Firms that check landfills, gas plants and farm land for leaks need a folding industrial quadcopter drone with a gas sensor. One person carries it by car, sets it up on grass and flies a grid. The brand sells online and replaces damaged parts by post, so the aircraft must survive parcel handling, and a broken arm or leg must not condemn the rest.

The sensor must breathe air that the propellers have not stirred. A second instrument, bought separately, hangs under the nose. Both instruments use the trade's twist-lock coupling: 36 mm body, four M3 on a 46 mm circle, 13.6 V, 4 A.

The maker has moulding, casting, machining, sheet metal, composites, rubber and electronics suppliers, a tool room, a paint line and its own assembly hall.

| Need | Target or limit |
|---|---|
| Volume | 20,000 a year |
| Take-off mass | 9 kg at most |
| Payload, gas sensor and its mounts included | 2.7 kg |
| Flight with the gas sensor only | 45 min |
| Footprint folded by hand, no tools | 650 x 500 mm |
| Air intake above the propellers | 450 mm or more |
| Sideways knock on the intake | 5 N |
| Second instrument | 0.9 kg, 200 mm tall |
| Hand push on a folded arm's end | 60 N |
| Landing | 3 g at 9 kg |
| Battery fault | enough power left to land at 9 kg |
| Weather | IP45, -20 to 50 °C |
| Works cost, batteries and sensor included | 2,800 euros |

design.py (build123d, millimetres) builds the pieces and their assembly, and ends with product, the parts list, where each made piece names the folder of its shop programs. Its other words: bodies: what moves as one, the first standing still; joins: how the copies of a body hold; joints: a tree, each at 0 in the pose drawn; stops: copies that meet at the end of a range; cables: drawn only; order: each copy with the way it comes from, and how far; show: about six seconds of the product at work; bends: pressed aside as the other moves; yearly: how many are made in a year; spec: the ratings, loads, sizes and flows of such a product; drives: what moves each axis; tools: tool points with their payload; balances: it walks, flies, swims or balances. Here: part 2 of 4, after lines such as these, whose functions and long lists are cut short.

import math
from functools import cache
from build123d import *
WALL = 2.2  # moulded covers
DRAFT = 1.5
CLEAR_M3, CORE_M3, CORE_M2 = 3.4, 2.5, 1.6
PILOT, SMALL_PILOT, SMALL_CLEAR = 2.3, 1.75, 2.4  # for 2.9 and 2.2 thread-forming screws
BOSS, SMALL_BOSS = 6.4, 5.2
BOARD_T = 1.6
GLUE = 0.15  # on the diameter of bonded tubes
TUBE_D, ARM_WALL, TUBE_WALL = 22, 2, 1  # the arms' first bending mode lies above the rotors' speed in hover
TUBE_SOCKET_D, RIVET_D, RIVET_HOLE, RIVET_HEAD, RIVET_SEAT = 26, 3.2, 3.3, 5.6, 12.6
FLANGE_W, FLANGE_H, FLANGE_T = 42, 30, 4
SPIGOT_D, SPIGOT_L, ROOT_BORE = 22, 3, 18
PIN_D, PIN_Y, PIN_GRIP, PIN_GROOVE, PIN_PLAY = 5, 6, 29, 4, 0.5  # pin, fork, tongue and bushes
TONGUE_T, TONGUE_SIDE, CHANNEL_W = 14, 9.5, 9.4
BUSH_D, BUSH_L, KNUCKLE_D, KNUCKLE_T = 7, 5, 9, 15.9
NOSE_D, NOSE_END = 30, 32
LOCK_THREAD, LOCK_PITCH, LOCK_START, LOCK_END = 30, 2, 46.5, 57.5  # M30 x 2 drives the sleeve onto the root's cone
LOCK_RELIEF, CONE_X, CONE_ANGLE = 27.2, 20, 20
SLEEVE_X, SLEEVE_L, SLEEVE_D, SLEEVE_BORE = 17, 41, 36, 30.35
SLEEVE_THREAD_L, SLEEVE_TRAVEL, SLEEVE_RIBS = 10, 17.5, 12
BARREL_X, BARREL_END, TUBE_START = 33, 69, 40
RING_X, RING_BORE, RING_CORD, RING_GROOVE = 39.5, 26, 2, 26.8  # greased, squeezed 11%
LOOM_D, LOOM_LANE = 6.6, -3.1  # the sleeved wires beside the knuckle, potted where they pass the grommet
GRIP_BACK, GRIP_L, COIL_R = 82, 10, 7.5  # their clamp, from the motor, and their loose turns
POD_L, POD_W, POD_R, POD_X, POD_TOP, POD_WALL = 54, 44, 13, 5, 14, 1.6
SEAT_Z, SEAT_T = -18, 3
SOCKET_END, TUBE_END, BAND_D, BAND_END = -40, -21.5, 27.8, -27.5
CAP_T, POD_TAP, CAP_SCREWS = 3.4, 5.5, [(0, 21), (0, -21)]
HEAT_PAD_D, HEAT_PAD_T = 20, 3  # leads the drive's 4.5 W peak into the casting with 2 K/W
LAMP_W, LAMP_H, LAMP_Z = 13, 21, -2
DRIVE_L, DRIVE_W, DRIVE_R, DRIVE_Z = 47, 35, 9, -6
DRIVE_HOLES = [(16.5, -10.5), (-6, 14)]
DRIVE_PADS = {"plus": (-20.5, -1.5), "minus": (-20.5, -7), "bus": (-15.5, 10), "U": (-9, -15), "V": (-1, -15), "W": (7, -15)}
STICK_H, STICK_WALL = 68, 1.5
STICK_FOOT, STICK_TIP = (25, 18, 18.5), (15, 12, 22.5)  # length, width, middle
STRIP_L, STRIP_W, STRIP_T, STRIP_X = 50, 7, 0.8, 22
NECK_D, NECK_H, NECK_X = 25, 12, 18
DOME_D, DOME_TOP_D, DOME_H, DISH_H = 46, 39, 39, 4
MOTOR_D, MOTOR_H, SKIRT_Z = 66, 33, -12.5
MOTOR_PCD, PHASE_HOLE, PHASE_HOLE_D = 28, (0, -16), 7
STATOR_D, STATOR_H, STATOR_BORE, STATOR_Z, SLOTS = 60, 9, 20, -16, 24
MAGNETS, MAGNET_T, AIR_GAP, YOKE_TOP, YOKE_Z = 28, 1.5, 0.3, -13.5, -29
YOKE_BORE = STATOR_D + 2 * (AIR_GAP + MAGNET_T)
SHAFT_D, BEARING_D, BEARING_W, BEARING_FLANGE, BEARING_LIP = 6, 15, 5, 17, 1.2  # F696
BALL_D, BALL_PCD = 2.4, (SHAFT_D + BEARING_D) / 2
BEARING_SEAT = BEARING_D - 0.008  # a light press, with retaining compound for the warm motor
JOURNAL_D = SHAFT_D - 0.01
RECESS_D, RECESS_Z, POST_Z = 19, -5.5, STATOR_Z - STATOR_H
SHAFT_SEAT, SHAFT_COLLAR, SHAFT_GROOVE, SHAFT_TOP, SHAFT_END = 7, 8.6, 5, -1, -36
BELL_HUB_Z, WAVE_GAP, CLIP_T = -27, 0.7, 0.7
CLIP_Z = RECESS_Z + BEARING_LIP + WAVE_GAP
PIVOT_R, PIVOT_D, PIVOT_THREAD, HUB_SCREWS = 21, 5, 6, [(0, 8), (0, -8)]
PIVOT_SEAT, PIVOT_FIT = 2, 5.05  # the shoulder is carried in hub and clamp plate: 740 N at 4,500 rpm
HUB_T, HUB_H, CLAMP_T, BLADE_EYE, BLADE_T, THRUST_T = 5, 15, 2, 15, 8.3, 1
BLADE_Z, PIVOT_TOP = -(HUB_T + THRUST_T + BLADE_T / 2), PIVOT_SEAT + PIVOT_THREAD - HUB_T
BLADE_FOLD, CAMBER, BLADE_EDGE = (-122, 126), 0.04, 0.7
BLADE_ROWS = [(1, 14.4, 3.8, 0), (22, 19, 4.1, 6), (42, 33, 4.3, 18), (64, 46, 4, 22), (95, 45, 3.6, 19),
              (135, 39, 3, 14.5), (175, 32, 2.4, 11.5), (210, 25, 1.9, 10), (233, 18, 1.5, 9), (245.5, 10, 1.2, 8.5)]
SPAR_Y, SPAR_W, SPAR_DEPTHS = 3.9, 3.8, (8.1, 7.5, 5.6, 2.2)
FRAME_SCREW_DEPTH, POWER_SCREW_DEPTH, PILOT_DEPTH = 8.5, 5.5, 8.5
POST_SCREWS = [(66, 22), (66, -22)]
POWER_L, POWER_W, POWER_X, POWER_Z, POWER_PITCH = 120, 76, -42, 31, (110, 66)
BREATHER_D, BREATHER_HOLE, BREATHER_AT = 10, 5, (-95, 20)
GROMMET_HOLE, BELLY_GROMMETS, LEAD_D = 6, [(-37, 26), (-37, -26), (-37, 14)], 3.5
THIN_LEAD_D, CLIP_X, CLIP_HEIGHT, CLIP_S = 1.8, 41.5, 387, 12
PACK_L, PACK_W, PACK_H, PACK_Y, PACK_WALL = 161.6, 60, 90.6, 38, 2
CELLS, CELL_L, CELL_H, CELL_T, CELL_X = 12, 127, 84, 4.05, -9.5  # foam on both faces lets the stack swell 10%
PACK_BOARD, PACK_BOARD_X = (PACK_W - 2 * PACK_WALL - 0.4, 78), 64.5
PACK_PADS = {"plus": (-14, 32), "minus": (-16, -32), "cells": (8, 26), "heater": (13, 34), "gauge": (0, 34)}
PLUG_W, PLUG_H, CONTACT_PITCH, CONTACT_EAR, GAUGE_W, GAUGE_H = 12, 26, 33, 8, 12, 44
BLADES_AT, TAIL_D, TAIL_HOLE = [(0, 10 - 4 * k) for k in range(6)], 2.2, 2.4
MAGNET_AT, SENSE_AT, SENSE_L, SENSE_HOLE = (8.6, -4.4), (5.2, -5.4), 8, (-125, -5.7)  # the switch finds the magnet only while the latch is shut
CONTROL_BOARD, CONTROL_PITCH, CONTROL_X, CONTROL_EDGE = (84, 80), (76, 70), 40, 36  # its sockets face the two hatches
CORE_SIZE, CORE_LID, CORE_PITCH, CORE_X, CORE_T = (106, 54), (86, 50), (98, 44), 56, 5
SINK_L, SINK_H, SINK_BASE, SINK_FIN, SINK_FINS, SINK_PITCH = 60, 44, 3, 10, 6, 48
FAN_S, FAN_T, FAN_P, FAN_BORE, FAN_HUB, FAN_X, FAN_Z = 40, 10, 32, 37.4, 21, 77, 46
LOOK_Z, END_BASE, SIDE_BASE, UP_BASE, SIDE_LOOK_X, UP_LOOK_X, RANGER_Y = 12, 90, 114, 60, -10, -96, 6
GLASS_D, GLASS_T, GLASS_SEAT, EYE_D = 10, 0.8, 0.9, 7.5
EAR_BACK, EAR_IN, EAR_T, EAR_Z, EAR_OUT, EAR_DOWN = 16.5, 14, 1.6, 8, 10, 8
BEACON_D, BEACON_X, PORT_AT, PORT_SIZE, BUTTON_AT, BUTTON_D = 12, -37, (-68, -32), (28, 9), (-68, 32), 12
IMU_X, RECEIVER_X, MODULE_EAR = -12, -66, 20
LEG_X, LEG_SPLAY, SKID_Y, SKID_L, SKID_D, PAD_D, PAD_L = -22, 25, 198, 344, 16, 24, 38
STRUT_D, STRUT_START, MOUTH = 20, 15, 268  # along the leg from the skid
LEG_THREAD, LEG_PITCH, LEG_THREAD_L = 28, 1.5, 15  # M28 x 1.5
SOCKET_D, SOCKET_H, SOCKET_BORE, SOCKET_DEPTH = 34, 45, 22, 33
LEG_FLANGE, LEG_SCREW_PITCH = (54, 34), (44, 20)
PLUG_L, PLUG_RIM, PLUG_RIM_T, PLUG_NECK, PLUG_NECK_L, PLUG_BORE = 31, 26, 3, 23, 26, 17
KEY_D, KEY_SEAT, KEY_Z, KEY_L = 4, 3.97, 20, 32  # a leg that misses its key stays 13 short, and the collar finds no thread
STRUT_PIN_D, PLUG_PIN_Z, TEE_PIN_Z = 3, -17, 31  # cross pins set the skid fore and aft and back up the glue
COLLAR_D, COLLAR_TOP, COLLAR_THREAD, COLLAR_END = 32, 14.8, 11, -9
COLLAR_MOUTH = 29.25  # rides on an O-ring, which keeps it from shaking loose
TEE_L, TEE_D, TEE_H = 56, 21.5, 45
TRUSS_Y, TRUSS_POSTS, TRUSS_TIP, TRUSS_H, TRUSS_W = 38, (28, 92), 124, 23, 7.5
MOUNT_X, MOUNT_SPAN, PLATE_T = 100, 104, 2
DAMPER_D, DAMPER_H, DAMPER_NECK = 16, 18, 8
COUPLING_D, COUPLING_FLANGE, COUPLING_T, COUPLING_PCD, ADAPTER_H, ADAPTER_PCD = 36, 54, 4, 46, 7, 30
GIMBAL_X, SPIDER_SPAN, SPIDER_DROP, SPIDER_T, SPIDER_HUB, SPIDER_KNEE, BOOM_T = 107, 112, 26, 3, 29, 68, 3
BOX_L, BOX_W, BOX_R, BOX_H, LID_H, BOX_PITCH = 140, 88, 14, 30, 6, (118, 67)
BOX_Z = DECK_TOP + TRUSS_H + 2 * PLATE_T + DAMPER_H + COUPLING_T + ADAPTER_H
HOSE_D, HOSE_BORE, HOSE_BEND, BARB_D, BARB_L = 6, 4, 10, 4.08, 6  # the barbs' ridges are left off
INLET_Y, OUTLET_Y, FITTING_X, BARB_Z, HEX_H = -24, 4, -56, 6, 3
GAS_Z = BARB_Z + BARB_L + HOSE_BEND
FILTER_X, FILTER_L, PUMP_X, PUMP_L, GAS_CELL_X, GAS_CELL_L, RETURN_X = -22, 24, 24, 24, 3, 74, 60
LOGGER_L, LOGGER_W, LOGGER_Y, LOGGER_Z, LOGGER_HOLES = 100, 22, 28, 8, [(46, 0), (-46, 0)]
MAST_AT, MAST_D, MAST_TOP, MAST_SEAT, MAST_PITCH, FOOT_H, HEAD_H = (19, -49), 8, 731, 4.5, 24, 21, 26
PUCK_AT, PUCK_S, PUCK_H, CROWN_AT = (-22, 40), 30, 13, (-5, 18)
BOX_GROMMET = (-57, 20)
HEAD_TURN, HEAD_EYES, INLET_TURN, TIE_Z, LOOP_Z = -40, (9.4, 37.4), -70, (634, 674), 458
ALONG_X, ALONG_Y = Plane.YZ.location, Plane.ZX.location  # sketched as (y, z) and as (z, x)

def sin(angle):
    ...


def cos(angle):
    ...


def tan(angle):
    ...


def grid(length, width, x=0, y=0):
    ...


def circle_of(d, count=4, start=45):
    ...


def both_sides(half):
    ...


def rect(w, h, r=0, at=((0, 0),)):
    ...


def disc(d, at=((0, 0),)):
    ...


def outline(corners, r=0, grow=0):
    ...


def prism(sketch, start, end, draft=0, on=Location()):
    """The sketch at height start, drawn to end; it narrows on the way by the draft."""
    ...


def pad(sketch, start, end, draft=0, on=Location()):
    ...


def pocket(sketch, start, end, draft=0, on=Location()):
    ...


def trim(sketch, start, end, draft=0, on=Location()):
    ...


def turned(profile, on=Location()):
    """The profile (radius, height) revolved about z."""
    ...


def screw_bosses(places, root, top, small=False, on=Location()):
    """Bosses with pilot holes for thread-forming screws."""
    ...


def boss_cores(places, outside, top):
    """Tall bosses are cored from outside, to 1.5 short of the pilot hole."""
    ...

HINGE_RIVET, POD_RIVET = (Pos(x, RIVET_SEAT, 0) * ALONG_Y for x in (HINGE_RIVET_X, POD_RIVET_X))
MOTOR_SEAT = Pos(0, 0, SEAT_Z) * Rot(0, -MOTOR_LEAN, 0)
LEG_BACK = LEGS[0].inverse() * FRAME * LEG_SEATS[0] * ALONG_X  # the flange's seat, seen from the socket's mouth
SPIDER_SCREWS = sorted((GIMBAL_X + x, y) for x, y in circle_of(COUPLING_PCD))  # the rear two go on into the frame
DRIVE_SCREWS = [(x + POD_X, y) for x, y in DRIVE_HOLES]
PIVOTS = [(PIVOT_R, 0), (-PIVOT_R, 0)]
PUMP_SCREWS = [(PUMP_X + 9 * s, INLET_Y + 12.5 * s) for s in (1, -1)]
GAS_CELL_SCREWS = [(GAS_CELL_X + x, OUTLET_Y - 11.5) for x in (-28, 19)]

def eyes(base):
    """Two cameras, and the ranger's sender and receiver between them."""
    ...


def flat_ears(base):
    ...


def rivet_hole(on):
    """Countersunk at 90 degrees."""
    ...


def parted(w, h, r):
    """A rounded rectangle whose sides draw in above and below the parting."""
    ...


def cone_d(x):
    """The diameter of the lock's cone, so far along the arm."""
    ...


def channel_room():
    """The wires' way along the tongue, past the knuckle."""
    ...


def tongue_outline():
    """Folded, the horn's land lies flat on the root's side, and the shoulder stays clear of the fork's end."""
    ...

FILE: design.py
def hinge_end_casting(stock=0):
    """With stock: before the thread is turned."""
    r, groove, socket, relief, crest = NOSE_D / 2, RING_GROOVE / 2, TUBE_SOCKET_D / 2, LOCK_RELIEF / 2, LOCK_THREAD / 2 + stock
    tongue = tongue_outline()
    with BuildPart() as p:
        add(turned([(0, BARREL_X - 0.4), (r - 0.6, BARREL_X + 0.3), (r, BARREL_X + 1), (r, RING_X - 1.45), (groove, RING_X - 1.25),
                    (groove, RING_X + 1.25), (r, RING_X + 1.45), (r, LOCK_START - 4), (relief, LOCK_START - 3.7), (relief, LOCK_START - 1),
                    (LOCK_THREAD / 2, LOCK_START), (crest, LOCK_START + 0.3), (crest, LOCK_END - crest + relief), (relief, LOCK_END),
                    (socket, LOCK_END + 1), (socket - 0.2, BARREL_END), (0, BARREL_END)], ALONG_X))
        for s in (1, -1):
            pad(tongue, 0, s * TONGUE_T / 2, 1.2)
            pad(disc(KNUCKLE_D, [(0, PIN_Y)]), s * TONGUE_T / 2, s * KNUCKLE_T / 2, 5)
        add(channel_room(), mode=Mode.SUBTRACT)
        pocket(disc(TUBE_D + 0.7), BARREL_END, TUBE_START, 0.6, ALONG_X)
        pocket(disc(ROOT_BORE), TUBE_START, BARREL_X + 2.5, 5, ALONG_X)
        pocket(rect(12, 8.2, 2), BARREL_X + 2.5, NOSE_END - 1.5, 3, ALONG_X)
    return p.part


def make_hinge_end():
    with BuildPart() as p:
        add(hinge_end_casting())
        pocket(disc(BUSH_D, [(0, PIN_Y)]), -TONGUE_T, TONGUE_T)
        rivet_hole(HINGE_RIVET)
    return p.part


def pin_profile(groove=True):
    """Of cold-drawn wire, 450 MPa proof; full thrust bends it with 240."""
    r, clip = PIN_D / 2 - 0.02, -PIN_GRIP - PIN_PLAY
    notch = [(r, clip), (PIN_GROOVE / 2, clip), (PIN_GROOVE / 2, clip - CLIP_T - 0.05), (r, clip - CLIP_T - 0.05)]
    return [(0, 1.8), (3.6, 1.8), (4.2, 1.2), (4.2, 0), (r, 0), *(notch if groove else []),
            (r, clip - 2.2), (r - 0.5, clip - 2.7), (0, clip - 2.7)]


def make_hinge_pin():
    with BuildPart() as p:
        add(turned(pin_profile()))
    return p.part


def sleeve_body():
    r, middle = SLEEVE_D / 2, SLEEVE_L / 2
    with BuildPart() as rib:
        for end in (6, SLEEVE_L - 6):
            pad(disc(4.4, [(r - 1.5, 0)]), middle, end, 1.5)
    with BuildPart() as p:
        add(turned([(0, 0), (r - 0.7, 0), (r - 0.25, 1), (r, middle), (r - 0.3, SLEEVE_L - 5), (r - 1.4, SLEEVE_L), (0, SLEEVE_L)]))
        with PolarLocations(0, SLEEVE_RIBS):
            add(rib.part)
    return p.part


def sleeve_seat():
    """The cone in the sleeve's mouth and the plain bore, as (diameter, height)."""
    mouth = cone_d(SLEEVE_X)
    return [(mouth, 0), (SLEEVE_BORE, (mouth - SLEEVE_BORE) / 2 / tan(CONE_ANGLE)), (SLEEVE_BORE, SLEEVE_L - SLEEVE_THREAD_L)]


def make_lock_sleeve():
    """3 N m by hand seats it with 250 N, which takes the play out of thread, cone and hinge pin."""
    with BuildPart() as p:
        add(sleeve_body())
        add(turned([(0, 0), *((d / 2, z) for d, z in sleeve_seat()), (0, SLEEVE_L - SLEEVE_THREAD_L)]), mode=Mode.SUBTRACT)
        pocket(disc(LOCK_THREAD), SLEEVE_L - SLEEVE_THREAD_L, SLEEVE_L)
    return p.part


def tube(d, length, wall=TUBE_WALL):
    with BuildPart() as p:
        pad(disc(d), 0, length)
        pocket(disc(d - 2 * wall), 0, length)
    return p.part


def arm_tube(arm):
    with BuildPart() as p:
        add(tube(TUBE_D, arm.tube_l, ARM_WALL))
        for rivet in arm.rivets:
            pocket(disc(RIVET_HOLE), 0, -RIVET_SEAT, on=arm.tube.inverse() * rivet)
    return p.part


# ================================================================ pods
def pod_plan(inset=0):
    return rect(POD_L - 2 * inset, POD_W - 2 * inset, POD_R - inset, [(POD_X, 0)])


def pod_room(wall=POD_WALL, floor=SEAT_T):
    with BuildPart() as room:
        pad(pod_plan(wall), POD_TOP, SEAT_Z - 3, DRAFT)
        pocket(rect(90, 90), floor, -10, on=MOTOR_SEAT)
    return room.part


def pedestal_core():
    return prism(disc(RECESS_D - 3.6), SEAT_Z - 1.5, DRIVE_Z - HEAT_PAD_T - 2, 3.5)


def mount_casting():
    inner_end = POD_X - POD_L / 2
    with BuildPart() as room:
        add(pod_room())
        pocket(disc(SMALL_BOSS + 1.2, CAP_SCREWS), SEAT_Z, POD_TOP + 1, DRAFT)
        pocket(disc(SMALL_BOSS + 0.8, DRIVE_SCREWS), SEAT_Z, DRIVE_Z, 2.5)
        pocket(disc(HEAT_PAD_D + 1.4), SEAT_Z, DRIVE_Z - HEAT_PAD_T, 3)  # pedestal under the drive's thermal pad
    with BuildPart() as p:
        pad(pod_plan(), POD_TOP, SEAT_Z - 3, DRAFT)
        pad(disc(SMALL_BOSS + 0.4, CAP_SCREWS), POD_TOP, SEAT_Z - 3, DRAFT)
        pad(disc(BAND_D), inner_end + 5, BAND_END, 1, ALONG_X)
        pad(disc(TUBE_SOCKET_D), BAND_END, SOCKET_END, 1, ALONG_X)
        with BuildSketch(Plane.YZ.offset(inner_end + 2)):  # gusset under the socket
            with Locations((0, -14.5)):
                Rectangle(4.4, 6)
        with BuildSketch(Plane.YZ.offset(SOCKET_END + 6)):
            with Locations((0, -12.2)):
                Rectangle(3.4, 1)
        loft()
        pocket(rect(90, 90), 0, -10, on=MOTOR_SEAT)
        add(room.part, mode=Mode.SUBTRACT)
        pocket(disc(TUBE_D + 0.5), SOCKET_END, TUBE_END, 0.6, ALONG_X)
        pocket(disc(ROOT_BORE), TUBE_END, inner_end + 3, 2, ALONG_X)
        pocket(rect(LAMP_W, LAMP_H, 4, [(0, LAMP_Z)]), inner_end + POD_L, inner_end + POD_L - 3, 1, ALONG_X)
        pocket(disc(CLEAR_M3 + 0.4, circle_of(MOTOR_PCD)), 0, SEAT_T, 4, MOTOR_SEAT)
        pocket(disc(PHASE_HOLE_D - 0.6, [PHASE_HOLE]), 0, SEAT_T, 5, MOTOR_SEAT)
        pad(disc(RECESS_D - 0.1), 0, -0.6, 10, MOTOR_SEAT)  # pilot for the motor base
        add(pedestal_core(), mode=Mode.SUBTRACT)
    return p.part


def make_motor_mount():
    with BuildPart() as p:
        add(mount_casting())
        for places, top in ((CAP_SCREWS, POD_TOP), (DRIVE_SCREWS, DRIVE_Z)):  # M2
            pocket(disc(2, places), top, top - POD_TAP)
            pocket(disc(CORE_M2, places), top, top - POD_TAP - 1.5)
        rivet_hole(POD_RIVET)
    return p.part


def make_lamp_lens():
    with BuildPart() as p:
        pad(rect(LAMP_W + 3, LAMP_H + 3, 5.5), 0, 2, 3)
        fillet(p.edges().group_by(Axis.Z)[-1], 1.2)
        pad(rect(LAMP_W - 0.3, LAMP_H - 0.3, 3.9), 0, -1.8, 4)
        pocket(rect(LAMP_W - 3.4, LAMP_H - 3.4, 2.4), -1.8, 0, 4)
    return p.part


def cap_plate():
    with BuildPart() as p:
        pad(pod_plan(POD_WALL + 0.15), 0, -2, 3)  # lip
        pocket(pod_plan(POD_WALL + 1.5), -2, 0, 3)
        pocket(rect(9, 12, 0, CAP_SCREWS), -2, 0, 3)
        pad(pod_plan(), 0, CAP_T, 3)
        fillet(p.edges().group_by(Axis.Z)[-1], 0.8)
        pad(disc(SMALL_BOSS + 0.6, CAP_SCREWS), 0, CAP_T, 2)
        pocket(disc(SMALL_CLEAR, CAP_SCREWS), 0, CAP_T)
    return p.part


def stick(wall=0):
    with BuildPart() as p:
        for (length, width, x), z in ((STICK_FOOT, 0), (STICK_TIP, STICK_H)):
            with BuildSketch(Plane((x, 0, z))):
                RectangleRounded(length - 2 * wall, width - 2 * wall, 4 - wall)
        loft(ruled=True)
        if wall:
            split(bisect_by=Plane.XY.offset(STICK_H - wall), keep=Keep.BOTTOM)
        else:
            chamfer(p.edges().group_by(Axis.Z)[-1], 0.8)
    return p.part


def make_front_pod_cap():
    with BuildPart() as p:
        add(cap_plate())
        pocket(rect(12, STICK_FOOT[1], 0, [(POD_X + POD_L / 2, 0)]), -2, 0, 3)
        add(stick())
        add(stick(STICK_WALL), mode=Mode.SUBTRACT)
    return p.part


def make_rear_pod_cap():
    with BuildPart() as p:
        add(cap_plate())
        pad(disc(NECK_D, [(NECK_X, 0)]), CAP_T, NECK_H, 1)
        pocket(disc(NECK_D - 4.6, [(NECK_X, 0)]), NECK_H, -2, 0.6)
    return p.part


def make_antenna_dish():
    r, spigot = DOME_D / 2, NECK_D / 2 - 2.35
    with BuildPart() as p:
        add(turned([(spigot - 1.8, -5), (spigot - 0.1, -5), (spigot, 0), (NECK_D / 2, 0), (r - 0.1, DISH_H - 1.6), (r, DISH_H),
                    (r - 1.65, DISH_H), (r - 1.95, DISH_H + 3), (r - 3.2, DISH_H + 3), (r - 3.3, DISH_H), (15, DISH_H),
                    (13, 2.2), (spigot - 1.6, 2.2)]))
    return p.part


def make_antenna_dome():
    slope = math.degrees(math.atan((DOME_D - DOME_TOP_D) / 2 / DOME_H))
    with BuildPart() as p:
        pad(disc(DOME_D), 0, DOME_H, slope)
        fillet(p.edges().group_by(Axis.Z)[-1], 3.5)
        offset(amount=-1.6, openings=p.faces().sort_by(Axis.Z)[0])
    return p.part


# ================================================================ motors and propellers
def base_casting(stock=0):
    """With stock: as cast, the post and its bore tapered."""
    r, post, bore = MOTOR_D / 2, STATOR_BORE / 2 - 0.02, BEARING_SEAT / 2
    with BuildPart() as p:
        add(turned([(RECESS_D / 2, 0), (22.5, 0), (r - 0.05, SKIRT_Z + 2), (r, SKIRT_Z), (r - 1.6, SKIRT_Z), (r - 1.8, SKIRT_Z + 1.3),
                    (21.7, -1.8), (12.4, -1.8), (11.8, STATOR_Z - stock), (post + 1.7 * stock, STATOR_Z - stock),
                    (post + stock, POST_Z), (bore - stock, POST_Z), (bore - 2.4 * stock, RECESS_Z),
                    (RECESS_D / 2 - 0.4, RECESS_Z)]))
        pad(disc(7.4, circle_of(MOTOR_PCD)), -1.8, -8, 3)
        pocket(disc(PHASE_HOLE_D, [PHASE_HOLE]), 0, -1.8, 5)
    return p.part


def make_motor_base():
    with BuildPart() as p:
        add(base_casting())
        chamfer(p.edges().group_by(Axis.Z)[0], 0.3)
        pocket(disc(3, circle_of(MOTOR_PCD)), 0, -8)
    return p.part


def bell_casting(stock=0):
    r, spigot = MOTOR_D / 2, YOKE_BORE / 2 - 0.02
    with BuildSketch() as vents:
        Circle(27)
        Circle(14.5, mode=Mode.SUBTRACT)
        with PolarLocations(20, 6, 30):
            Rectangle(20, 6, mode=Mode.SUBTRACT)
        fillet(vents.vertices(), 2)
    with BuildPart() as p:
        add(turned([(0, -MOTOR_H), (r - 3, -MOTOR_H), (r - 0.04, YOKE_Z - 1.5), (r, YOKE_Z), (r - stock / 10, YOKE_Z + stock),
                    (spigot + 1.5 * stock, YOKE_Z + stock), (spigot + stock, YOKE_Z + 3), (spigot - 1.5, YOKE_Z + 3),
                    (spigot - 1.8, YOKE_Z - 0.5), (spigot - 3, 2.4 - MOTOR_H), (12.5, 2.4 - MOTOR_H), (11.8, BELL_HUB_Z),
                    (0, BELL_HUB_Z)] if stock else
                   [(0, -MOTOR_H), (r - 3, -MOTOR_H), (r - 0.04, YOKE_Z - 1.5), (r, YOKE_Z), (spigot, YOKE_Z), (spigot, YOKE_Z + 2.7),
                    (spigot - 0.3, YOKE_Z + 3), (spigot - 1.5, YOKE_Z + 3), (spigot - 1.8, YOKE_Z - 0.5), (spigot - 3, 2.4 - MOTOR_H),
                    (12.5, 2.4 - MOTOR_H), (11.8, BELL_HUB_Z), (0, BELL_HUB_Z)]))
        pocket(vents.sketch, -MOTOR_H, 2.4 - MOTOR_H, 5)
    return p.part


def make_motor_bell():
    with BuildPart() as p:
        add(bell_casting())
        pocket(disc(SHAFT_SEAT), -MOTOR_H, BELL_HUB_Z)
        pocket(disc(3, HUB_SCREWS), -MOTOR_H, BELL_HUB_Z)
    return p.part


def make_motor_shaft():
    r, seat, collar, groove = JOURNAL_D / 2, SHAFT_SEAT / 2 + 0.015, SHAFT_COLLAR / 2, SHAFT_GROOVE / 2  # 0.03 tight in the bell, with retaining compound against corrosion
    with BuildPart() as p:
        add(turned([(0, SHAFT_TOP), (r - 0.4, SHAFT_TOP), (r, SHAFT_TOP - 0.4), (r, CLIP_Z + CLIP_T + 0.05), (groove, CLIP_Z + CLIP_T + 0.05),
                    (groove, CLIP_Z), (r, CLIP_Z), (r, POST_Z - BEARING_LIP), (collar, POST_Z - BEARING_LIP), (collar, BELL_HUB_Z),
                    (seat, BELL_HUB_Z), (seat, SHAFT_END + 0.8), (seat - 0.4, SHAFT_END), (0, SHAFT_END)]))
    return p.part


def hub_casting():
    with BuildPart() as p:
        pad(rect(2 * PIVOT_R + 13, 13, 6), 0, -HUB_T, 3)
        pad(disc(25), 0, -HUB_T + 1, 3)
        pad(disc(8.4, HUB_SCREWS), -HUB_T + 1, -HUB_H, 2)
        pad(disc(8, PIVOTS), 0, PIVOT_TOP, 3)  # these stand in the bell's vents
    return p.part


def make_propeller_hub():
    with BuildPart() as p:
        add(hub_casting())
        pocket(disc(SHAFT_SEAT + 0.1), 0, -HUB_T)
        pocket(disc(CLEAR_M3, HUB_SCREWS), 0, -HUB_H)
        pocket(disc(4, PIVOTS), PIVOT_TOP, -HUB_T)
        pocket(disc(PIVOT_FIT, PIVOTS), -HUB_T, PIVOT_SEAT - HUB_T)
    return p.part


def make_clamp_plate():
    with BuildPart() as p:
        pad(outline(both_sides([(PIVOT_R + 6.5, 5), (0, 14.5), (-PIVOT_R - 6.5, 5)]), 5), 0, CLAMP_T)
        pocket(disc(CLEAR_M3, HUB_SCREWS), 0, CLAMP_T)
        pocket(disc(PIVOT_FIT, PIVOTS), 0, CLAMP_T)
    return p.part


def aerofoil(row, side):
    """Points (y, z) from the leading to the trailing edge: side 1 the back, -1 the face, 0 the mean line."""
    _, chord, thick, angle = row
    points = []
    for u in (0, 0.03, 0.12, 0.3, 0.5, 0.75, 1):
        half = (thick - 0.3 * BLADE_EDGE) * 1.3 * math.sqrt(u) * (1 - u) + u * BLADE_EDGE / 2
        along, up = chord * (0.5 - angle / 100 - u), CAMBER * min(angle / 8, 1) * chord * (4 * u * (1 - u) - 1) + side * half
        points.append((along * cos(angle) - up * sin(angle), along * sin(angle) + up * cos(angle)))
    return points


@cache
def blade_skin():
    with BuildPart() as p:
        for row in BLADE_ROWS:
            back, face = aerofoil(row, 1), aerofoil(row, -1)
            with BuildSketch(Plane.YZ.offset(row[0])):
                with BuildLine():
                    Spline(*back[::-1], *face[1:])
                    Line(face[-1], back[-1])
                make_face()
        loft()
    return p.part


def blade_spar(y):
    """Centred on the mean line, it runs out inside the blade."""
    with BuildPart() as p:
        for row, depth in zip(BLADE_ROWS, SPAR_DEPTHS):
            mean = aerofoil(row, 0)
            (y0, z0), (y1, z1) = next(span for span in zip(mean, mean[1:]) if span[1][0] < y)
            with BuildSketch(Plane.YZ.offset(row[0])):
                add(Pos(y, z0 + (z1 - z0) * (y - y0) / (y1 - y0)) * parted(SPAR_W, depth, 1))
        loft(ruled=True)
    return p.part


@cache
def blade_moulding():
    with BuildPart() as p:
        add([blade_skin(), blade_spar(SPAR_Y), blade_spar(-SPAR_Y)])
        for s in (1, -1):
            pad(disc(BLADE_EYE), 0, s * BLADE_T / 2, 2)
    return p.part


def make_anticlockwise_blade():
    with BuildPart() as p:
        add(blade_moulding())
        pocket(disc(PIVOT_D + 0.1), -BLADE_T, BLADE_T)
    return p.part


def make_clockwise_blade():
    with BuildPart() as p:
        add(make_anticlockwise_blade())
        mirror(about=Plane.XZ, mode=Mode.REPLACE)
    return p.part


# ================================================================ legs
SOCKET_CROWN = Pos(0, 0, SOCKET_H) * Rot(-14, 0, 0)
SOCKET_HEEL = [(20, LEG_THREAD_L + 1), (0, LEG_THREAD_L + 0.3), (-16, LEG_THREAD_L + 1), (-32, LEG_THREAD_L + 22)]  # underside, as (y, z)


def socket_cores():
    """Pockets from the frame's side, behind the bore."""
    return [prism(rect(height, width, 2, [(z, x) for x in places]), -26, floor, 1.5, ALONG_Y) for height, width, z, places, floor in
            ((23, 5.6, 31, (12.4, -12.4), -6.5), (24, 14, 32, (0,), -13.5))]


def socket_room():
    with BuildPart() as p:
        pad(disc(SOCKET_BORE - 0.5), -1, SOCKET_H + 2, 0.6)
        pocket(rect(90, 90), -3.5, 30, on=SOCKET_CROWN)
    return p.part


def socket_casting(stock=0):
    r, thread = SOCKET_D / 2, LEG_THREAD / 2 + stock
    with BuildSketch() as plan:  # the barrel runs out into a web toward the frame
        with BuildLine():
            barrel = CenterArc((0, 0), r, 1, 178)
            Polyline(barrel @ 1, barrel @ 1 + (barrel % 1) * 34, barrel @ 0 - (barrel % 0) * 34, barrel @ 0)
        make_face()
    with BuildPart() as p:
        pad(plan.sketch, LEG_THREAD_L, SOCKET_H + 12)
        pocket(rect(90, 90), 0, 30, on=SOCKET_CROWN)
        fillet(p.faces().sort_by(Axis.Z)[-1].edges(), 4)
        trim(outline(SOCKET_HEEL + [(-32, 70), (20, 70)]), -20, 20, on=ALONG_X)
        pad(disc(2 * thread), 0, LEG_THREAD_L)
        pad(disc(LEG_THREAD + 1), LEG_THREAD_L, LEG_THREAD_L + 3)
        pocket(rect(90, 90), 0, -40, on=LEG_BACK)
        pad(rect(*LEG_FLANGE, 5), 0, FLANGE_T, 3, LEG_BACK)
        add(socket_cores(), mode=Mode.SUBTRACT)
        add(socket_room(), mode=Mode.SUBTRACT)
    return p.part


def make_leg_socket():
    r = LEG_THREAD / 2
    with BuildPart() as p:
        add(socket_casting())
        add(turned([(r - 1.1, 0), (r, 1.1), (r + 1, 1.1), (r + 1, 0)]), mode=Mode.SUBTRACT)
        pocket(disc(SOCKET_BORE), 0, SOCKET_DEPTH)
        pocket(disc(SOCKET_BORE + 0.8), 0, 1, 45)
        add(Pos(0, 0, LEG_THREAD_L - 3) * washer(RING_BORE, LEG_THREAD + 2, 3), mode=Mode.SUBTRACT)
        pocket(disc(CLEAR_M3, grid(*LEG_SCREW_PITCH)), 0, FLANGE_T, on=LEG_BACK)
        pocket(disc(KEY_SEAT, [(0, KEY_Z)]), -SOCKET_D / 2 - 1, SOCKET_D / 2 + 1, on=ALONG_X)
    return p.part

def make_leg_plug():
    r, neck, bore = SOCKET_BORE / 2 - 0.03, PLUG_NECK / 2, (STRUT_D + GLUE) / 2
    with BuildPart() as p:
        add(turned([(PLUG_BORE / 2, PLUG_L), (r - 0.8, PLUG_L), (r, PLUG_L - 0.8), (r, 0), (PLUG_RIM / 2, 0), (PLUG_RIM / 2, -PLUG_RIM_T),
                    (neck, -PLUG_RIM_T), (neck, 0.5 - PLUG_NECK_L), (neck - 0.5, -PLUG_NECK_L), (bore, -PLUG_NECK_L), (bore, -1),
                    (PLUG_BORE / 2, -1)]))
        pocket(rect(30, KEY_D + 0.1), PLUG_L, KEY_Z - KEY_D / 2 - 0.5)  # sits astride the socket's pin
        pocket(disc(STRUT_PIN_D, [(PLUG_PIN_Z, 0)]), -PLUG_RIM, PLUG_RIM, on=ALONG_Y)
    return p.part


def make_leg_collar():
    r, thread, lip, mouth = COLLAR_D / 2, LEG_THREAD / 2, PLUG_NECK / 2 + 0.15, COLLAR_MOUTH / 2
    with BuildPart() as p:
        add(turned([(thread, COLLAR_THREAD), (mouth, COLLAR_THREAD + 0.6), (mouth, COLLAR_TOP - 0.5), (mouth + 0.35, COLLAR_TOP),
                    (r - 0.5, COLLAR_TOP), (r, COLLAR_TOP - 0.5), (r, COLLAR_END + 5), (r - 2.5, COLLAR_END),
                    (lip, COLLAR_END), (lip, -PLUG_RIM_T), (thread + 0.2, -PLUG_RIM_T), (thread + 0.2, 0), (thread, 0)]))
    return p.part


def tee_moulding():
    r = STRUT_D / 2 + 2.6
    with BuildPart() as p:
        add(turned([(0, -TEE_L / 2), (TEE_D / 2 - 0.8, -TEE_L / 2), (TEE_D / 2, -15), (TEE_D / 2, 15), (TEE_D / 2 - 0.8, TEE_L / 2),
                    (0, TEE_L / 2)], ALONG_X))
        add(turned([(0, 0), (TEE_D / 2 - 1.5, 0), (TEE_D / 2 - 1.5, 9), (r, STRUT_START), (r - 0.3, TEE_H), (0, TEE_H)]))
        for s in (1, -1):
            pocket(disc(SKID_D + 0.66), s * TEE_L / 2, 0, 0.6, ALONG_X)
        pocket(disc(STRUT_D + 0.8), TEE_H, STRUT_START, 0.6)
        pocket(disc(STRUT_D - 3), STRUT_START, SKID_D / 2 + 1.2, 14)
    return p.part


def make_skid_tee():
    with BuildPart() as p:
        add(tee_moulding())
        pocket(disc(STRUT_PIN_D, [(TEE_PIN_Z, 0)]), -TEE_D, TEE_D, on=ALONG_Y)
    return p.part


def make_leg_strut():
    with BuildPart() as p:
        add(tube(STRUT_D, MOUTH - STRUT_START - 1))
        pocket(disc(STRUT_PIN_D, [(z - STRUT_START, 0) for z in (TEE_PIN_Z, MOUTH + PLUG_PIN_Z)]), -STRUT_D, STRUT_D, on=ALONG_Y)
    return p.part


def make_skid_pad():
    r, bore = PAD_D / 2, SKID_D / 2 - 0.4  # stretched 5% over the skid
    with BuildPart() as p:
        add(turned([(0, 3), (r - 2.5, 3), (r, 0.5), (r, 5 - PAD_L), (r - 1.5, 3 - PAD_L), (bore, 3 - PAD_L), (bore, 0), (0, 0)]))
    return p.part


# ================================================================ payload mounts
def make_bracket_truss():
    rear, front = TRUSS_POSTS
    with BuildSketch() as web:  # as (z, x)
        Polygon((0, rear), (TRUSS_H, rear), (TRUSS_H, TRUSS_TIP), (TRUSS_H - 5, TRUSS_TIP), (0, front + 2), align=None)
        middle = (rear + front) / 2
        for corners in ([(3.5, rear + 6), (TRUSS_H - 3.5, rear + 6), (TRUSS_H - 3.5, middle + 6), (3.5, middle - 10)],
                        [(3.5, middle - 5), (TRUSS_H - 3.5, middle + 11), (TRUSS_H - 3.5, front - 6), (3.5, front - 6)],
                        [(6.5, front + 6), (TRUSS_H - 3.5, front + 6), (TRUSS_H - 3.5, TRUSS_TIP - 4.5)]):
            add(outline(corners, 1.5), mode=Mode.SUBTRACT)
    with BuildPart() as p:
        for s in (1, -1):
            pad(web.sketch, 0, s * 2, on=ALONG_Y)
        pad(disc(TRUSS_W, [(x, 0) for x in TRUSS_POSTS]), 0, TRUSS_H)
        add(turned([(0, 0), (BOSS / 2, 0), (BOSS / 2, -9.5), (0, -10.5)], Pos(TRUSS_TIP, 0, TRUSS_H)))
        for start in (0, TRUSS_H):
            pocket(disc(CLEAR_M3 + 0.2, [(x, 0) for x in TRUSS_POSTS]), start, TRUSS_H / 2, 0.6)
        pocket(disc(PILOT, [(TRUSS_TIP, 0)]), TRUSS_H, TRUSS_H - PILOT_DEPTH)
    return p.part


def make_bracket_plate():
    ear, rear = MOUNT_SPAN / 2, TRUSS_POSTS[0] - MOUNT_X - 6
    edge = TRUSS_Y + 6
    half = [(ear + 9, ear + 9), (ear - 8, ear + 9), (ear - 18, edge), (18 - ear, edge), (8 - ear, ear + 9), (-ear - 9, ear + 9),
            (-ear - 11, edge), (rear, edge)]
    screws = [(x - MOUNT_X, s * TRUSS_Y) for x in (*TRUSS_POSTS, TRUSS_TIP) for s in (1, -1)]
    with BuildPart() as p:
        pad(outline(both_sides(half), 4), 0, PLATE_T)
        pocket(rect(114, 2 * TRUSS_Y - 12, 10, [(-8, 0)]), 0, PLATE_T)
        pocket(disc(DAMPER_NECK, grid(MOUNT_SPAN, MOUNT_SPAN)), 0, PLATE_T)
        pocket(disc(CLEAR_M3, screws), 0, PLATE_T)
    return p.part


def cross_plan(span, width, hub):
    with BuildSketch() as s:
        Circle(hub)
        for turn in (45, -45):
            Rectangle(span * math.sqrt(2), width, rotation=turn)
        with Locations(*grid(span, span)):
            Circle(8.5)
        fillet(s.vertices().filter_by(lambda v: abs(abs(abs(v.X) - abs(v.Y)) - width / math.sqrt(2)) < 0.01), 4)
    return s.sketch


def make_floating_plate():
    with BuildPart() as p:
        pad(cross_plan(MOUNT_SPAN, 11, SPIDER_HUB), 0, PLATE_T)
        pocket(disc(COUPLING_D + 0.3), 0, PLATE_T)
        pocket(disc(DAMPER_NECK, grid(MOUNT_SPAN, MOUNT_SPAN)), 0, PLATE_T)
        pocket(disc(CLEAR_M3, circle_of(COUPLING_PCD)), 0, PLATE_T)
    return p.part


def spider_line(down=0):
    """The spider's upper face from the axis outward, as (radius, height)."""
    return [(0, -down), (SPIDER_HUB + 4, -down), (SPIDER_KNEE, -SPIDER_DROP - down), (SPIDER_SPAN, -SPIDER_DROP - down)]


def make_gimbal_spider():
    under = [(SPIDER_SPAN, -SPIDER_DROP - PLATE_T), (SPIDER_KNEE + 2, -SPIDER_DROP - PLATE_T), (SPIDER_KNEE - 2, -SPIDER_DROP - SPIDER_T),
             (SPIDER_HUB + 1.5, -SPIDER_T), (0, -SPIDER_T)]
    with BuildPart() as p:
        add(turned(spider_line() + under))
        trim(cross_plan(SPIDER_SPAN, 10, SPIDER_HUB), 1, -SPIDER_DROP - 5, 1)
        pocket(disc(COUPLING_D + 0.4), -SPIDER_T, 0, 1)
        pocket(disc(DAMPER_NECK, grid(SPIDER_SPAN, SPIDER_SPAN)), 0, -SPIDER_DROP - 5)
        pocket(disc(CLEAR_M3, circle_of(COUPLING_PCD)), 0, -SPIDER_T)
    return p.part


def make_boom_plate():
    with BuildPart() as p:
        pad(outline(both_sides([(GIMBAL_X + 24, 23), (GIMBAL_X, 29), (POST_SCREWS[0][0] - 7, 29)]), 5), 0, BOOM_T)
        pocket(disc(24, [(GIMBAL_X, 0)]), 0, BOOM_T)
        pocket(disc(CLEAR_M3, SPIDER_SCREWS[:2] + POST_SCREWS), 0, BOOM_T)
        pocket(disc(3, SPIDER_SCREWS[2:]), 0, BOOM_T)
    return p.part


# ================================================================ gas sensor
def box_plan(inset=0):
    return rect(BOX_L - 2 * inset, BOX_W - 2 * inset, BOX_R - inset)


def box_body(wall=0):
    with BuildPart() as p:
        pad(box_plan(wall), BOX_H, wall, DRAFT)
        fillet(p.edges().group_by(Axis.Z)[0], 4 - wall)
    return p.part


def make_sensor_box():
    with BuildPart() as p:
        add(box_body())
        add(box_body(WALL), mode=Mode.SUBTRACT)
        screw_bosses(grid(*BOX_PITCH), WALL, BOX_H)
        add(boss_cores(grid(*BOX_PITCH), 0, BOX_H), mode=Mode.SUBTRACT)
        screw_bosses(PUMP_SCREWS + GAS_CELL_SCREWS + [(x, y + LOGGER_Y) for x, y in LOGGER_HOLES], WALL, LOGGER_Z, True)
        pocket(disc(CLEAR_M3, circle_of(ADAPTER_PCD)), 0, WALL)
        pocket(disc(10), 0, WALL)  # supply from the coupling
        pocket(disc(GROMMET_HOLE, [BOX_GROMMET]), 0, WALL)
        pocket(disc(5.1, [(FITTING_X, INLET_Y), (FITTING_X, OUTLET_Y)]), 0, WALL)
    return p.part


def lid_body(wall=0):
    with BuildPart() as p:
        pad(box_plan(wall), 0, LID_H - wall, 3)
        fillet(p.edges().group_by(Axis.Z)[-1], 3.5 - wall)
    return p.part


def make_sensor_lid():
    with BuildPart() as p:
        add(lid_body())
        pad(disc(19, [CROWN_AT]), LID_H, LID_H + 6, 6)  # crown over the humidity probe
        add(lid_body(WALL), mode=Mode.SUBTRACT)
        pocket(disc(15, [CROWN_AT]), LID_H - WALL, LID_H + 4, 6)
        pocket(disc(BREATHER_HOLE, [CROWN_AT]), LID_H + 4, LID_H + 6)
        pad(disc(9.4, grid(*BOX_PITCH)), LID_H - WALL + 0.5, 0, 2)
        pocket(disc(6.4, grid(*BOX_PITCH)), LID_H, WALL, 2)
        pocket(disc(CLEAR_M3, grid(*BOX_PITCH)), 0, WALL)
    return p.part


def make_mast_socket():
    with BuildPart() as gussets:
        for turn in (35, -35):
            pad(rect(22, 2), MAST_SEAT, FOOT_H, 1, Rot(0, 0, turn))
        trim(disc(20), MAST_SEAT, FOOT_H, 15)
    with BuildPart() as p:
        pad(rect(MAST_PITCH + 8, 14, 4), 0, MAST_SEAT, 2)
        pad(disc(12.8), MAST_SEAT, FOOT_H, 1)
        add(gussets.part)
        pocket(disc(MAST_D + 0.46), FOOT_H, MAST_SEAT, 0.6)
        pocket(disc(CLEAR_M3, [(MAST_PITCH / 2, 0), (-MAST_PITCH / 2, 0)]), 0, MAST_SEAT)
    return p.part


def make_mast_head():
    """Caps the mast; the intake hose rises through its inner eye and comes down through the outer one, to keep out rain."""
    near, far = HEAD_EYES
    places = [(x, 0) for x in HEAD_EYES]
    with BuildPart() as p:
        pad(disc(12.4), -HEAD_H, 2, 1)
        pad(rect(far - near, 5, 0, [((near + far) / 2, 0)]), -HEAD_H, 3 - HEAD_H, 2)
        pad(disc(HOSE_D + 3.6, places), -HEAD_H, 3 - HEAD_H, 2)
        pocket(disc(MAST_D + 0.62), -HEAD_H, 0, 0.6)
        pocket(disc(HOSE_D - 0.08, places), -HEAD_H, 3 - HEAD_H)
    return p.part


def sink_section():
    """Across the extrusion, as (z, x)."""
    pitch, corners = (SINK_H - 1.6) / (SINK_FINS - 1), [(SINK_H / 2, 0), (-SINK_H / 2, 0)]
    for k in range(SINK_FINS):
        z = -SINK_H / 2 + k * pitch
        corners += [(z, SINK_BASE), (z + 0.2, SINK_BASE + SINK_FIN), (z + 1.4, SINK_BASE + SINK_FIN), (z + 1.6, SINK_BASE)]
    return corners


def make_heat_sink():
    with BuildPart() as p:
        pad(outline(sink_section()), -SINK_L / 2, SINK_L / 2, on=ALONG_Y)
        pocket(disc(CLEAR_M3, [(SINK_PITCH / 2, 0), (-SINK_PITCH / 2, 0)]), 0, SINK_BASE, on=ALONG_X)
    return p.part


# ================================================================ boards, bare
def board(length, width, r, holes=(), d=SMALL_CLEAR, thickness=BOARD_T):
    with BuildPart() as p:
        pad(rect(length, width, r), 0, thickness)
        if holes:
            pocket(disc(d, holes), 0, thickness)
    return p.part


def make_drive_board():
    with BuildPart() as p:
        add(board(DRIVE_L, DRIVE_W, DRIVE_R, DRIVE_HOLES))
        pocket(disc(2.15, [place for name, place in DRIVE_PADS.items() if name != "bus"]), 0, BOARD_T)
    return p.part


def make_power_board():
    return board(POWER_L, POWER_W, 4, grid(*POWER_PITCH), CLEAR_M3)


def make_flight_control_board():
    return board(*CONTROL_BOARD, 3, grid(*CONTROL_PITCH))


def make_pack_board():
    with BuildPart() as p:
        add(board(*PACK_BOARD, 1))
        pocket(disc(3.75, [PACK_PADS[name] for name in ("plus", "minus")]), 0, BOARD_T)
        pocket(disc(TAIL_HOLE, BLADES_AT), 0, BOARD_T)
    return p.part


def make_logger_board():
    return board(LOGGER_L, LOGGER_W, 2, LOGGER_HOLES)


def make_antenna_board():
    return board(STRIP_L, STRIP_W, 1, thickness=STRIP_T)


# ================================================================ standard parts
def hexagon(flats):
    return outline(circle_of(flats / cos(30), 6, 0))


@cache
def cap_screw(length, d=3):
    """ISO 4762."""
    head, key = {2: (1.9, 1.5), 3: (2.75, 2.5)}[d]
    with BuildPart() as p:
        add(turned([(0, d), (head - d / 12, d), (head, 0.9 * d), (head, 0), (d / 2, 0), (d / 2, 0.12 * d - length), (0.38 * d, -length), (0, -length)]))
        pocket(hexagon(key), d, 0.47 * d)
    return p.part


def make_tube_rivet():
    """As set, with its mandrel."""
    r, grip = RIVET_D / 2, RIVET_SEAT - TUBE_D / 2 + ARM_WALL
    with BuildPart() as p:
        add(turned([(0, 0), (RIVET_HEAD / 2, 0), (r, r - RIVET_HEAD / 2), (r, -grip - 0.12), (r + 0.7, -grip - 0.5),
                    (r + 0.7, -grip - 1.6), (r, -grip - 3.2), (0, -grip - 3.2)]))
    return p.part


def spring_pin(length):
    """ISO 8752, about its middle."""
    with BuildPart() as p:
        add(Pos(0, 0, -length / 2) * dowel(STRUT_PIN_D, length))
        pocket(disc(STRUT_PIN_D - 1.2), -length, length)
        pocket(rect(STRUT_PIN_D, 0.4, 0, [(STRUT_PIN_D / 2, 0)]), -length, length)
    return p.part


@cache
def tapping_screw(d, length):
    with BuildPart() as p:
        add(turned([(0, 0.83 * d), (0.62 * d, 0.83 * d), (0.95 * d, 0.48 * d), (0.95 * d, 0), (d / 2, 0), (d / 2, 0.8 * d - length),
                    (0.1 * d, -length), (0, -length)]))
        for size in ((d, 0.22 * d), (0.22 * d, d)):
            pocket(rect(*size), d, 0.4 * d)
    return p.part


def shoulder_screw(shoulder, thread, head):
    r = PIVOT_D / 2
    with BuildPart() as p:
        add(turned([(0, shoulder + head), (4.1, shoulder + head), (4.5, shoulder + head - 0.4), (4.5, shoulder), (r, shoulder), (r, 0),
                    (2, 0), (2, 0.4 - thread), (1.6, -thread), (0, -thread)]))
        pocket(hexagon(2.5), shoulder + head, shoulder + head - 2)
    return p.part


def washer(bore, d, thickness):
    return tube(d, thickness, (d - bore) / 2)


def insert(d, length):
    with BuildPart() as p:
        pad(disc(d + 1), 0, -length)
        pocket(disc(d), 0, -length)
    return p.part


def e_clip(groove, d):
    with BuildPart() as p:
        add(washer(groove, d, CLIP_T))
        pocket(rect(d, 0.8 * groove, 0, [(d / 2, 0)]), 0, CLIP_T)
    return p.part


def make_union_nut():
    with BuildPart() as p:
        pad(hexagon(8), 0, 2.7)
        pocket(disc(5), 0, 2.7)
    return p.part


def make_window():
    with BuildPart() as p:
        pad(disc(GLASS_D), 0, GLASS_T)
    return p.part


def make_vent_membrane():
    with BuildPart() as p:
        pad(disc(BREATHER_D), 0, 0.3)
    return p.part


def make_latch_magnet():
    with BuildPart() as p:
        pad(disc(4), 0, 2)
    return p.part


def o_ring(bore, cord):
    with BuildPart() as p:
        Torus((bore + cord) / 2, cord / 2)
    return p.part


def make_thermal_pad():
    with BuildPart() as p:
        pad(disc(HEAT_PAD_D), 0, -HEAT_PAD_T)
    return p.part


def make_lead_clip():
    middle = [(1 + LEAD_D / 2, 0)]
    with BuildPart() as p:
        pad(rect(CLIP_S, CLIP_S, 2), 0, 1)
        pad(disc(LEAD_D + 1.8, middle), -3.5, 3.5, on=ALONG_Y)
        pocket(disc(LEAD_D + 0.1, middle), -CLIP_S, CLIP_S, on=ALONG_Y)
        pocket(rect(0.7 * LEAD_D, CLIP_S), 1 + LEAD_D / 2, 2 * LEAD_D)
    return p.part


def grommet(bore, wall=WALL):
    neck, rim = GROMMET_HOLE / 2, GROMMET_HOLE / 2 + 1.2
    half = [(bore / 2, -1.5), (rim - 0.8, -1.5), (rim, -0.6), (rim, 0), (neck, 0)]
    with BuildPart() as p:
        add(turned(half + [(r, wall - z) for r, z in reversed(half)]))
    return p.part


def make_arm_grommet():
    """Its membrane closes the root's bore round the potted wires."""
    r, lip = ROOT_BORE / 2, LOOM_D / 2
    with BuildPart() as p:
        add(turned([(7, 7), (r - 0.1, 7), (r + 0.2, 0), (r + 2.2, 0), (r + 2.2, -2), (lip, -2), (lip, 3), (lip + 1, 3), (lip + 1.5, 0), (7, 0)]))
    return p.part


def make_cable_grip():
    with BuildPart() as p:
        pad(disc(TUBE_D - 2 * ARM_WALL), 0, GRIP_L)
        pocket(rect(5.2, 6.6, 1), 0, GRIP_L)
    return p.part


def dowel(d, length):
    with BuildPart() as p:
        pad(disc(d), 0, length)
        chamfer(p.edges().filter_by(GeomType.CIRCLE), 0.3)
    return p.part


def make_bearing_outer_ring():
    with BuildPart() as p:
        pad(disc(BEARING_FLANGE), 0, BEARING_LIP)
        pad(disc(BEARING_D), 0, BEARING_W)
        pocket(disc(9), 0, BEARING_W)
        with Locations((0, 0, BEARING_W / 2)):
            Torus(BALL_PCD / 2, BALL_D / 2 + 0.05, mode=Mode.SUBTRACT)
    return p.part


def make_bearing_inner_ring():
    with BuildPart() as p:
        add(washer(SHAFT_D, 8.9, BEARING_W))
        with Locations((0, 0, BEARING_W / 2)):
            Torus(BALL_PCD / 2, BALL_D / 2)
    return p.part


def cable_tie(turns):
    def bundle(grow):
        with BuildSketch() as s:
            Circle(MAST_D / 2 + grow)
            for turn in turns:
                SlotCenterPoint(from_mast(turn, MAST_D / 2), from_mast(turn), HOSE_D + 2 * grow)
        return s.sketch

    with BuildPart() as p:
        pad(bundle(1), -1.8, 1.8)
        pad(rect(5, 5, 0.8, [(MAST_D / 2 + 2.6, 0)]), -2.8, 2.8, on=Rot(0, 0, 35))
        pocket(bundle(0), -3, 3)
    return p.part


# ================================================================ bought units
def make_stator():
    r, low = STATOR_D / 2, STATOR_Z - STATOR_H
    with BuildPart() as p:
        with BuildSketch(Plane.XY.offset(low)):
            Circle(r)
            Circle(r - 1.2, mode=Mode.SUBTRACT)
            with PolarLocations(r, SLOTS, 180 / SLOTS):
                Rectangle(4, 1.8, mode=Mode.SUBTRACT)
            with PolarLocations(23.5, SLOTS):
                Rectangle(11.4, 2.2)
            Circle(18.5)
            Circle(STATOR_BORE / 2, mode=Mode.SUBTRACT)
        extrude(amount=STATOR_H)
        with BuildSketch(Plane.XY.offset(low - 2.5)):  # coils
            with PolarLocations(24, SLOTS):
                Rectangle(8.6, 4.8)
        extrude(amount=STATOR_H + 5)
    return p.part


def make_magnet_ring():
    with BuildPart() as p:
        add(Pos(0, 0, YOKE_Z) * washer(YOKE_BORE, MOTOR_D, YOKE_TOP - YOKE_Z))
        with BuildSketch(Plane.XY.offset(STATOR_Z + 0.5)):
            Circle(YOKE_BORE / 2 + 0.3)
            Circle(STATOR_D / 2 + AIR_GAP, mode=Mode.SUBTRACT)
            with PolarLocations(STATOR_D / 2, MAGNETS):
                Rectangle(6, 1.2, mode=Mode.SUBTRACT)
        extrude(amount=-STATOR_H - 1)
    return p.part


def make_satellite_antenna():
    with BuildPart() as p:
        pad(disc(36), 0, 3)
        pad(disc(31), 3, 29, 2)
    return p.part


def camera_bar(base, lenses):
    with BuildPart() as p:
        pad(rect(base + 10, 11, 1.5), -6, -13)
        pad(disc(7, lenses), -6, -3)
    return p.part


def level_set(base):
    with BuildPart() as p:
        add(camera_bar(base, eyes(base)))
        ears = [(-EAR_BACK, s * (base / 2 - EAR_IN)) for s in (1, -1)]
        pad(rect(7.5, 7, 1, ears), EAR_Z - LOOK_Z, EAR_Z - LOOK_Z + EAR_T, on=ALONG_Y)
        pocket(disc(SMALL_CLEAR, ears), -LOOK_Z, 0, on=ALONG_Y)
    return p.part


def flat_set(base, lenses):
    with BuildPart() as p:
        add(camera_bar(base, lenses))
        pad(rect(base + 2 * EAR_OUT + 6, 7, 3), -EAR_DOWN, -EAR_DOWN - EAR_T)
        pocket(disc(SMALL_CLEAR, flat_ears(base)), 0, -13)
    return p.part


def deck_module(length, height):
    with BuildPart() as p:
        pad(rect(length, 30, 2), 0, height)
        pad(rect(7, 2 * MODULE_EAR + 7, 3), 0, EAR_T)
        pocket(disc(SMALL_CLEAR, [(0, MODULE_EAR), (0, -MODULE_EAR)]), 0, EAR_T)
    return p.part


def make_beacon():
    with BuildPart() as p:
        pad(disc(BEACON_D), -WALL, 7)
        fillet(p.edges().group_by(Axis.Z)[-1], 4.5)
        pad(disc(BEACON_D + 5), -WALL, -5.5)
    return p.part


def make_power_button():
    with BuildPart() as p:
        pad(disc(BUTTON_D), -WALL, 0.6)
        pad(disc(BUTTON_D - 3), 0.6, 1.2)
        pad(disc(BUTTON_D + 4), -WALL, -8)
    return p.part


def make_port_module():
    with BuildPart() as p:
        pad(rect(PORT_SIZE[0] + 5, PORT_SIZE[1] + 5, 2), -WALL, -10)
        pocket(rect(8.4, 2.6, 1.2, [(6.5, 0), (-6.5, 0)]), -WALL, -8.5)  # USB-C mouths
    return p.part


def make_core_module():
    with BuildPart() as p:
        pad(rect(*CORE_SIZE, 3), 0, EAR_T)
        pad(rect(*CORE_LID, 2), EAR_T, CORE_T)
        pocket(disc(SMALL_CLEAR, grid(*CORE_PITCH)), 0, EAR_T)
        pocket(disc(3, [(SINK_PITCH / 2, 0), (-SINK_PITCH / 2, 0)]), CORE_T, 1)
    return p.part


def make_fan_frame():
    with BuildPart() as p:
        pad(rect(FAN_S, FAN_S, 3.4), 0, FAN_T)
        pocket(disc(FAN_BORE), 0, FAN_T)
        pocket(disc(3.5, grid(FAN_P, FAN_P)), 0, FAN_T)
        with BuildSketch():
            Circle(FAN_HUB / 2)
            with PolarLocations(14.5, 3, -90):
                Rectangle(10, 3.8)
        extrude(amount=2)
    return p.part


def make_fan_rotor():
    with BuildPart() as p:
        pad(disc(FAN_HUB), 2.4, FAN_T - 0.5)
        vane = prism(rect(9, 0.7), FAN_HUB / 2 - 1.2, FAN_BORE / 2 - 1, on=Pos(0, 0, 6) * Rot(36, 0, 0) * ALONG_X)
        with PolarLocations(0, 7):
            add(vane)
    return p.part


def make_hall_switch():
    with BuildPart() as p:
        pad(rect(3, 3), 0, -SENSE_L)
    return p.part


def blades_of_contact(grow=0):
    return rect(7 + grow, 1 + grow, 0, BLADES_AT)


def make_contact_block():
    with BuildPart() as p:
        pad(rect(PLUG_W, PLUG_H, 0.6), 0, 10)
        pad(rect(7, CONTACT_PITCH + 6, 3), CONTACT_EAR, CONTACT_EAR + EAR_T)
        pocket(disc(SMALL_CLEAR, [(0, CONTACT_PITCH / 2), (0, -CONTACT_PITCH / 2)]), 0, 10)
        pad(blades_of_contact(), 0, -8)
    return p.part


def make_pack_socket():
    length = PACK_L / 2 - PACK_BOARD_X - BOARD_T
    with BuildPart() as p:
        pad(rect(PLUG_W, PLUG_H), 0, length)
        pad(rect(PLUG_W + 4, PLUG_H + 4), length - 4, length - PACK_WALL - 0.15)
        pad(disc(TAIL_D, BLADES_AT), 0, -BOARD_T - 1)
        pocket(blades_of_contact(0.1), length, length - 9)
    return p.part


def make_charge_gauge():
    with BuildPart() as p:
        pad(rect(GAUGE_W, GAUGE_H), 0.2, -4)
        pad(rect(GAUGE_W + 4, GAUGE_H + 4), -PACK_WALL - 0.15, -4)
        pad(rect(7, 7, 2, [(0, -14)]), 0.2, 0.8)
        pocket(rect(3, 1.5, 0, [(0, 6 * k - 3) for k in range(4)]), 0.2, -0.3)
    return p.part


def make_cell_stack():
    with BuildPart() as p:
        pad(rect(CELL_L - 2, CELLS * CELL_T), 1 - CELL_H / 2, CELL_H / 2 - 1)
        pad(rect(CELL_L, CELL_T - 0.6, 0, [(0, (k - (CELLS - 1) / 2) * CELL_T) for k in range(CELLS)]), -CELL_H / 2, CELL_H / 2)
    return p.part


def make_warming_pad():
    with BuildPart() as p:
        pad(rect(CELL_L - 8, CELL_H - 10, 3), CELLS * CELL_T / 2, PACK_W / 2 - PACK_WALL)
    return p.part


def make_damper():
    r, neck = DAMPER_D / 2, DAMPER_NECK / 2
    half = [(2, -PLATE_T - 2), (neck, -PLATE_T - 2), (neck + 2, -PLATE_T - 0.8), (neck + 2, -PLATE_T), (neck, -PLATE_T), (neck, 0), (5.6, 0), (5.6, 1.5)]
    with BuildPart() as p:
        with BuildSketch(Plane.XZ):
            with BuildLine():
                Polyline(*half[::-1], *((x, DAMPER_H - z) for x, z in half))
                ThreePointArc(half[-1], (r, DAMPER_H / 2), (half[-1][0], DAMPER_H - half[-1][1]))
            make_face()
        revolve(axis=Axis.Z)
    return p.part


def make_coupling():
    with BuildPart() as p:
        pad(disc(COUPLING_FLANGE), 0, COUPLING_T)
        pad(disc(COUPLING_D), 0, -13)
        pocket(disc(26), COUPLING_T, -3)
        pocket(disc(3, circle_of(COUPLING_PCD)), 0, COUPLING_T)
    return p.part


def make_logger_antenna():
    with BuildPart() as p:
        pad(rect(PUCK_S, PUCK_S, 7), 0, PUCK_H, 6)
        fillet(p.edges().group_by(Axis.Z)[-1], 4)
    return p.part


def make_adapter_ring():
    with BuildPart() as p:
        pad(disc(44), 0, ADAPTER_H)
        pad(disc(26), 0, -6)
        pocket(disc(3, circle_of(ADAPTER_PCD)), ADAPTER_H, 1.5)
    return p.part


# ================================================================ gas path
def ports(length, on=ALONG_X):
    """A barb for the 6 x 4 hose at each end, and the bore through."""
    pad(disc(BARB_D), -length / 2 - BARB_L, length / 2 + BARB_L, on=on)
    pocket(disc(2.6), -length / 2 - BARB_L, length / 2 + BARB_L, on=on)


def make_hose_union():
    with BuildPart() as p:
        pad(hexagon(8), 0, -HEX_H)
        pad(disc(5), 0, BARB_Z)
        ports(BARB_Z + HEX_H, Pos(0, 0, (BARB_Z - HEX_H) / 2))
    return p.part


def make_gas_filter():
    with BuildPart() as p:
        add(turned([(0, -FILTER_L / 2), (4, -FILTER_L / 2), (9.5, -6), (9.5, 6), (4, FILTER_L / 2), (0, FILTER_L / 2)], ALONG_X))
        ports(FILTER_L)
    return p.part


def gas_unit(length, width, ears):
    floor = LOGGER_Z - GAS_Z
    with BuildPart() as p:
        pad(rect(length, width, 2), floor, 7)
        pad(rect(7, 9, 2, ears), floor, floor + EAR_T)
        pocket(disc(SMALL_CLEAR, ears), floor, floor + EAR_T)
        ports(length)
    return p.part


def hose(start, bends, end):
    """From start to end round the corners (x, y, z, bend radius)."""
    corners = [Vector(start), *(Vector(bend[:3]) for bend in bends), Vector(end)]
    with BuildLine() as path:
        last = corners[0]
        for before, corner, after, bend in zip(corners, corners[1:], corners[2:], bends):
            coming, going = (corner - before).normalized(), (after - corner).normalized()
            lead = bend[3] * tan(coming.get_angle(going) / 2)
            Line(last, corner - coming * lead)
            last = TangentArc(corner - coming * lead, corner + going * lead, tangent=coming) @ 1
        Line(last, corners[-1])
    with BuildPart() as p:
        with BuildSketch(Plane(start, z_dir=corners[1] - corners[0])):
            Circle(HOSE_D / 2)
            Circle(HOSE_BORE / 2, mode=Mode.SUBTRACT)
        sweep(path=path.wire(), clean=False)
    return p.part


def make_elbow_hose():
    return hose((0, 0, BARB_Z), [(0, 0, GAS_Z, HOSE_BEND)], (FILTER_X - FILTER_L / 2 - FITTING_X, 0, GAS_Z))


def make_return_hose():
    bends = [(RETURN_X, y, 0, 13) for y in (INLET_Y, OUTLET_Y)]
    return hose((PUMP_X + PUMP_L / 2, INLET_Y, 0), bends, (GAS_CELL_X + GAS_CELL_L / 2, OUTLET_Y, 0))


def from_mast(turn, r=(MAST_D + HOSE_D) / 2):
    return r * cos(turn), r * sin(turn)


def mast_hose(y, rise, turn, bends, end):
    """From its union under the box, round the loop, up at rise and on along the mast; about the mast's axis."""
    union = (MOUNT_X + FITTING_X - MAST_AT[0], y - MAST_AT[1])
    loop = [(*union, LOOP_Z, 16), (*rise, LOOP_Z, 25), (*rise, 550, 300), (*from_mast(turn), TIE_Z[0] - 18, 150)]
    return hose((*union, BOX_Z - HEX_H), loop + bends, end)
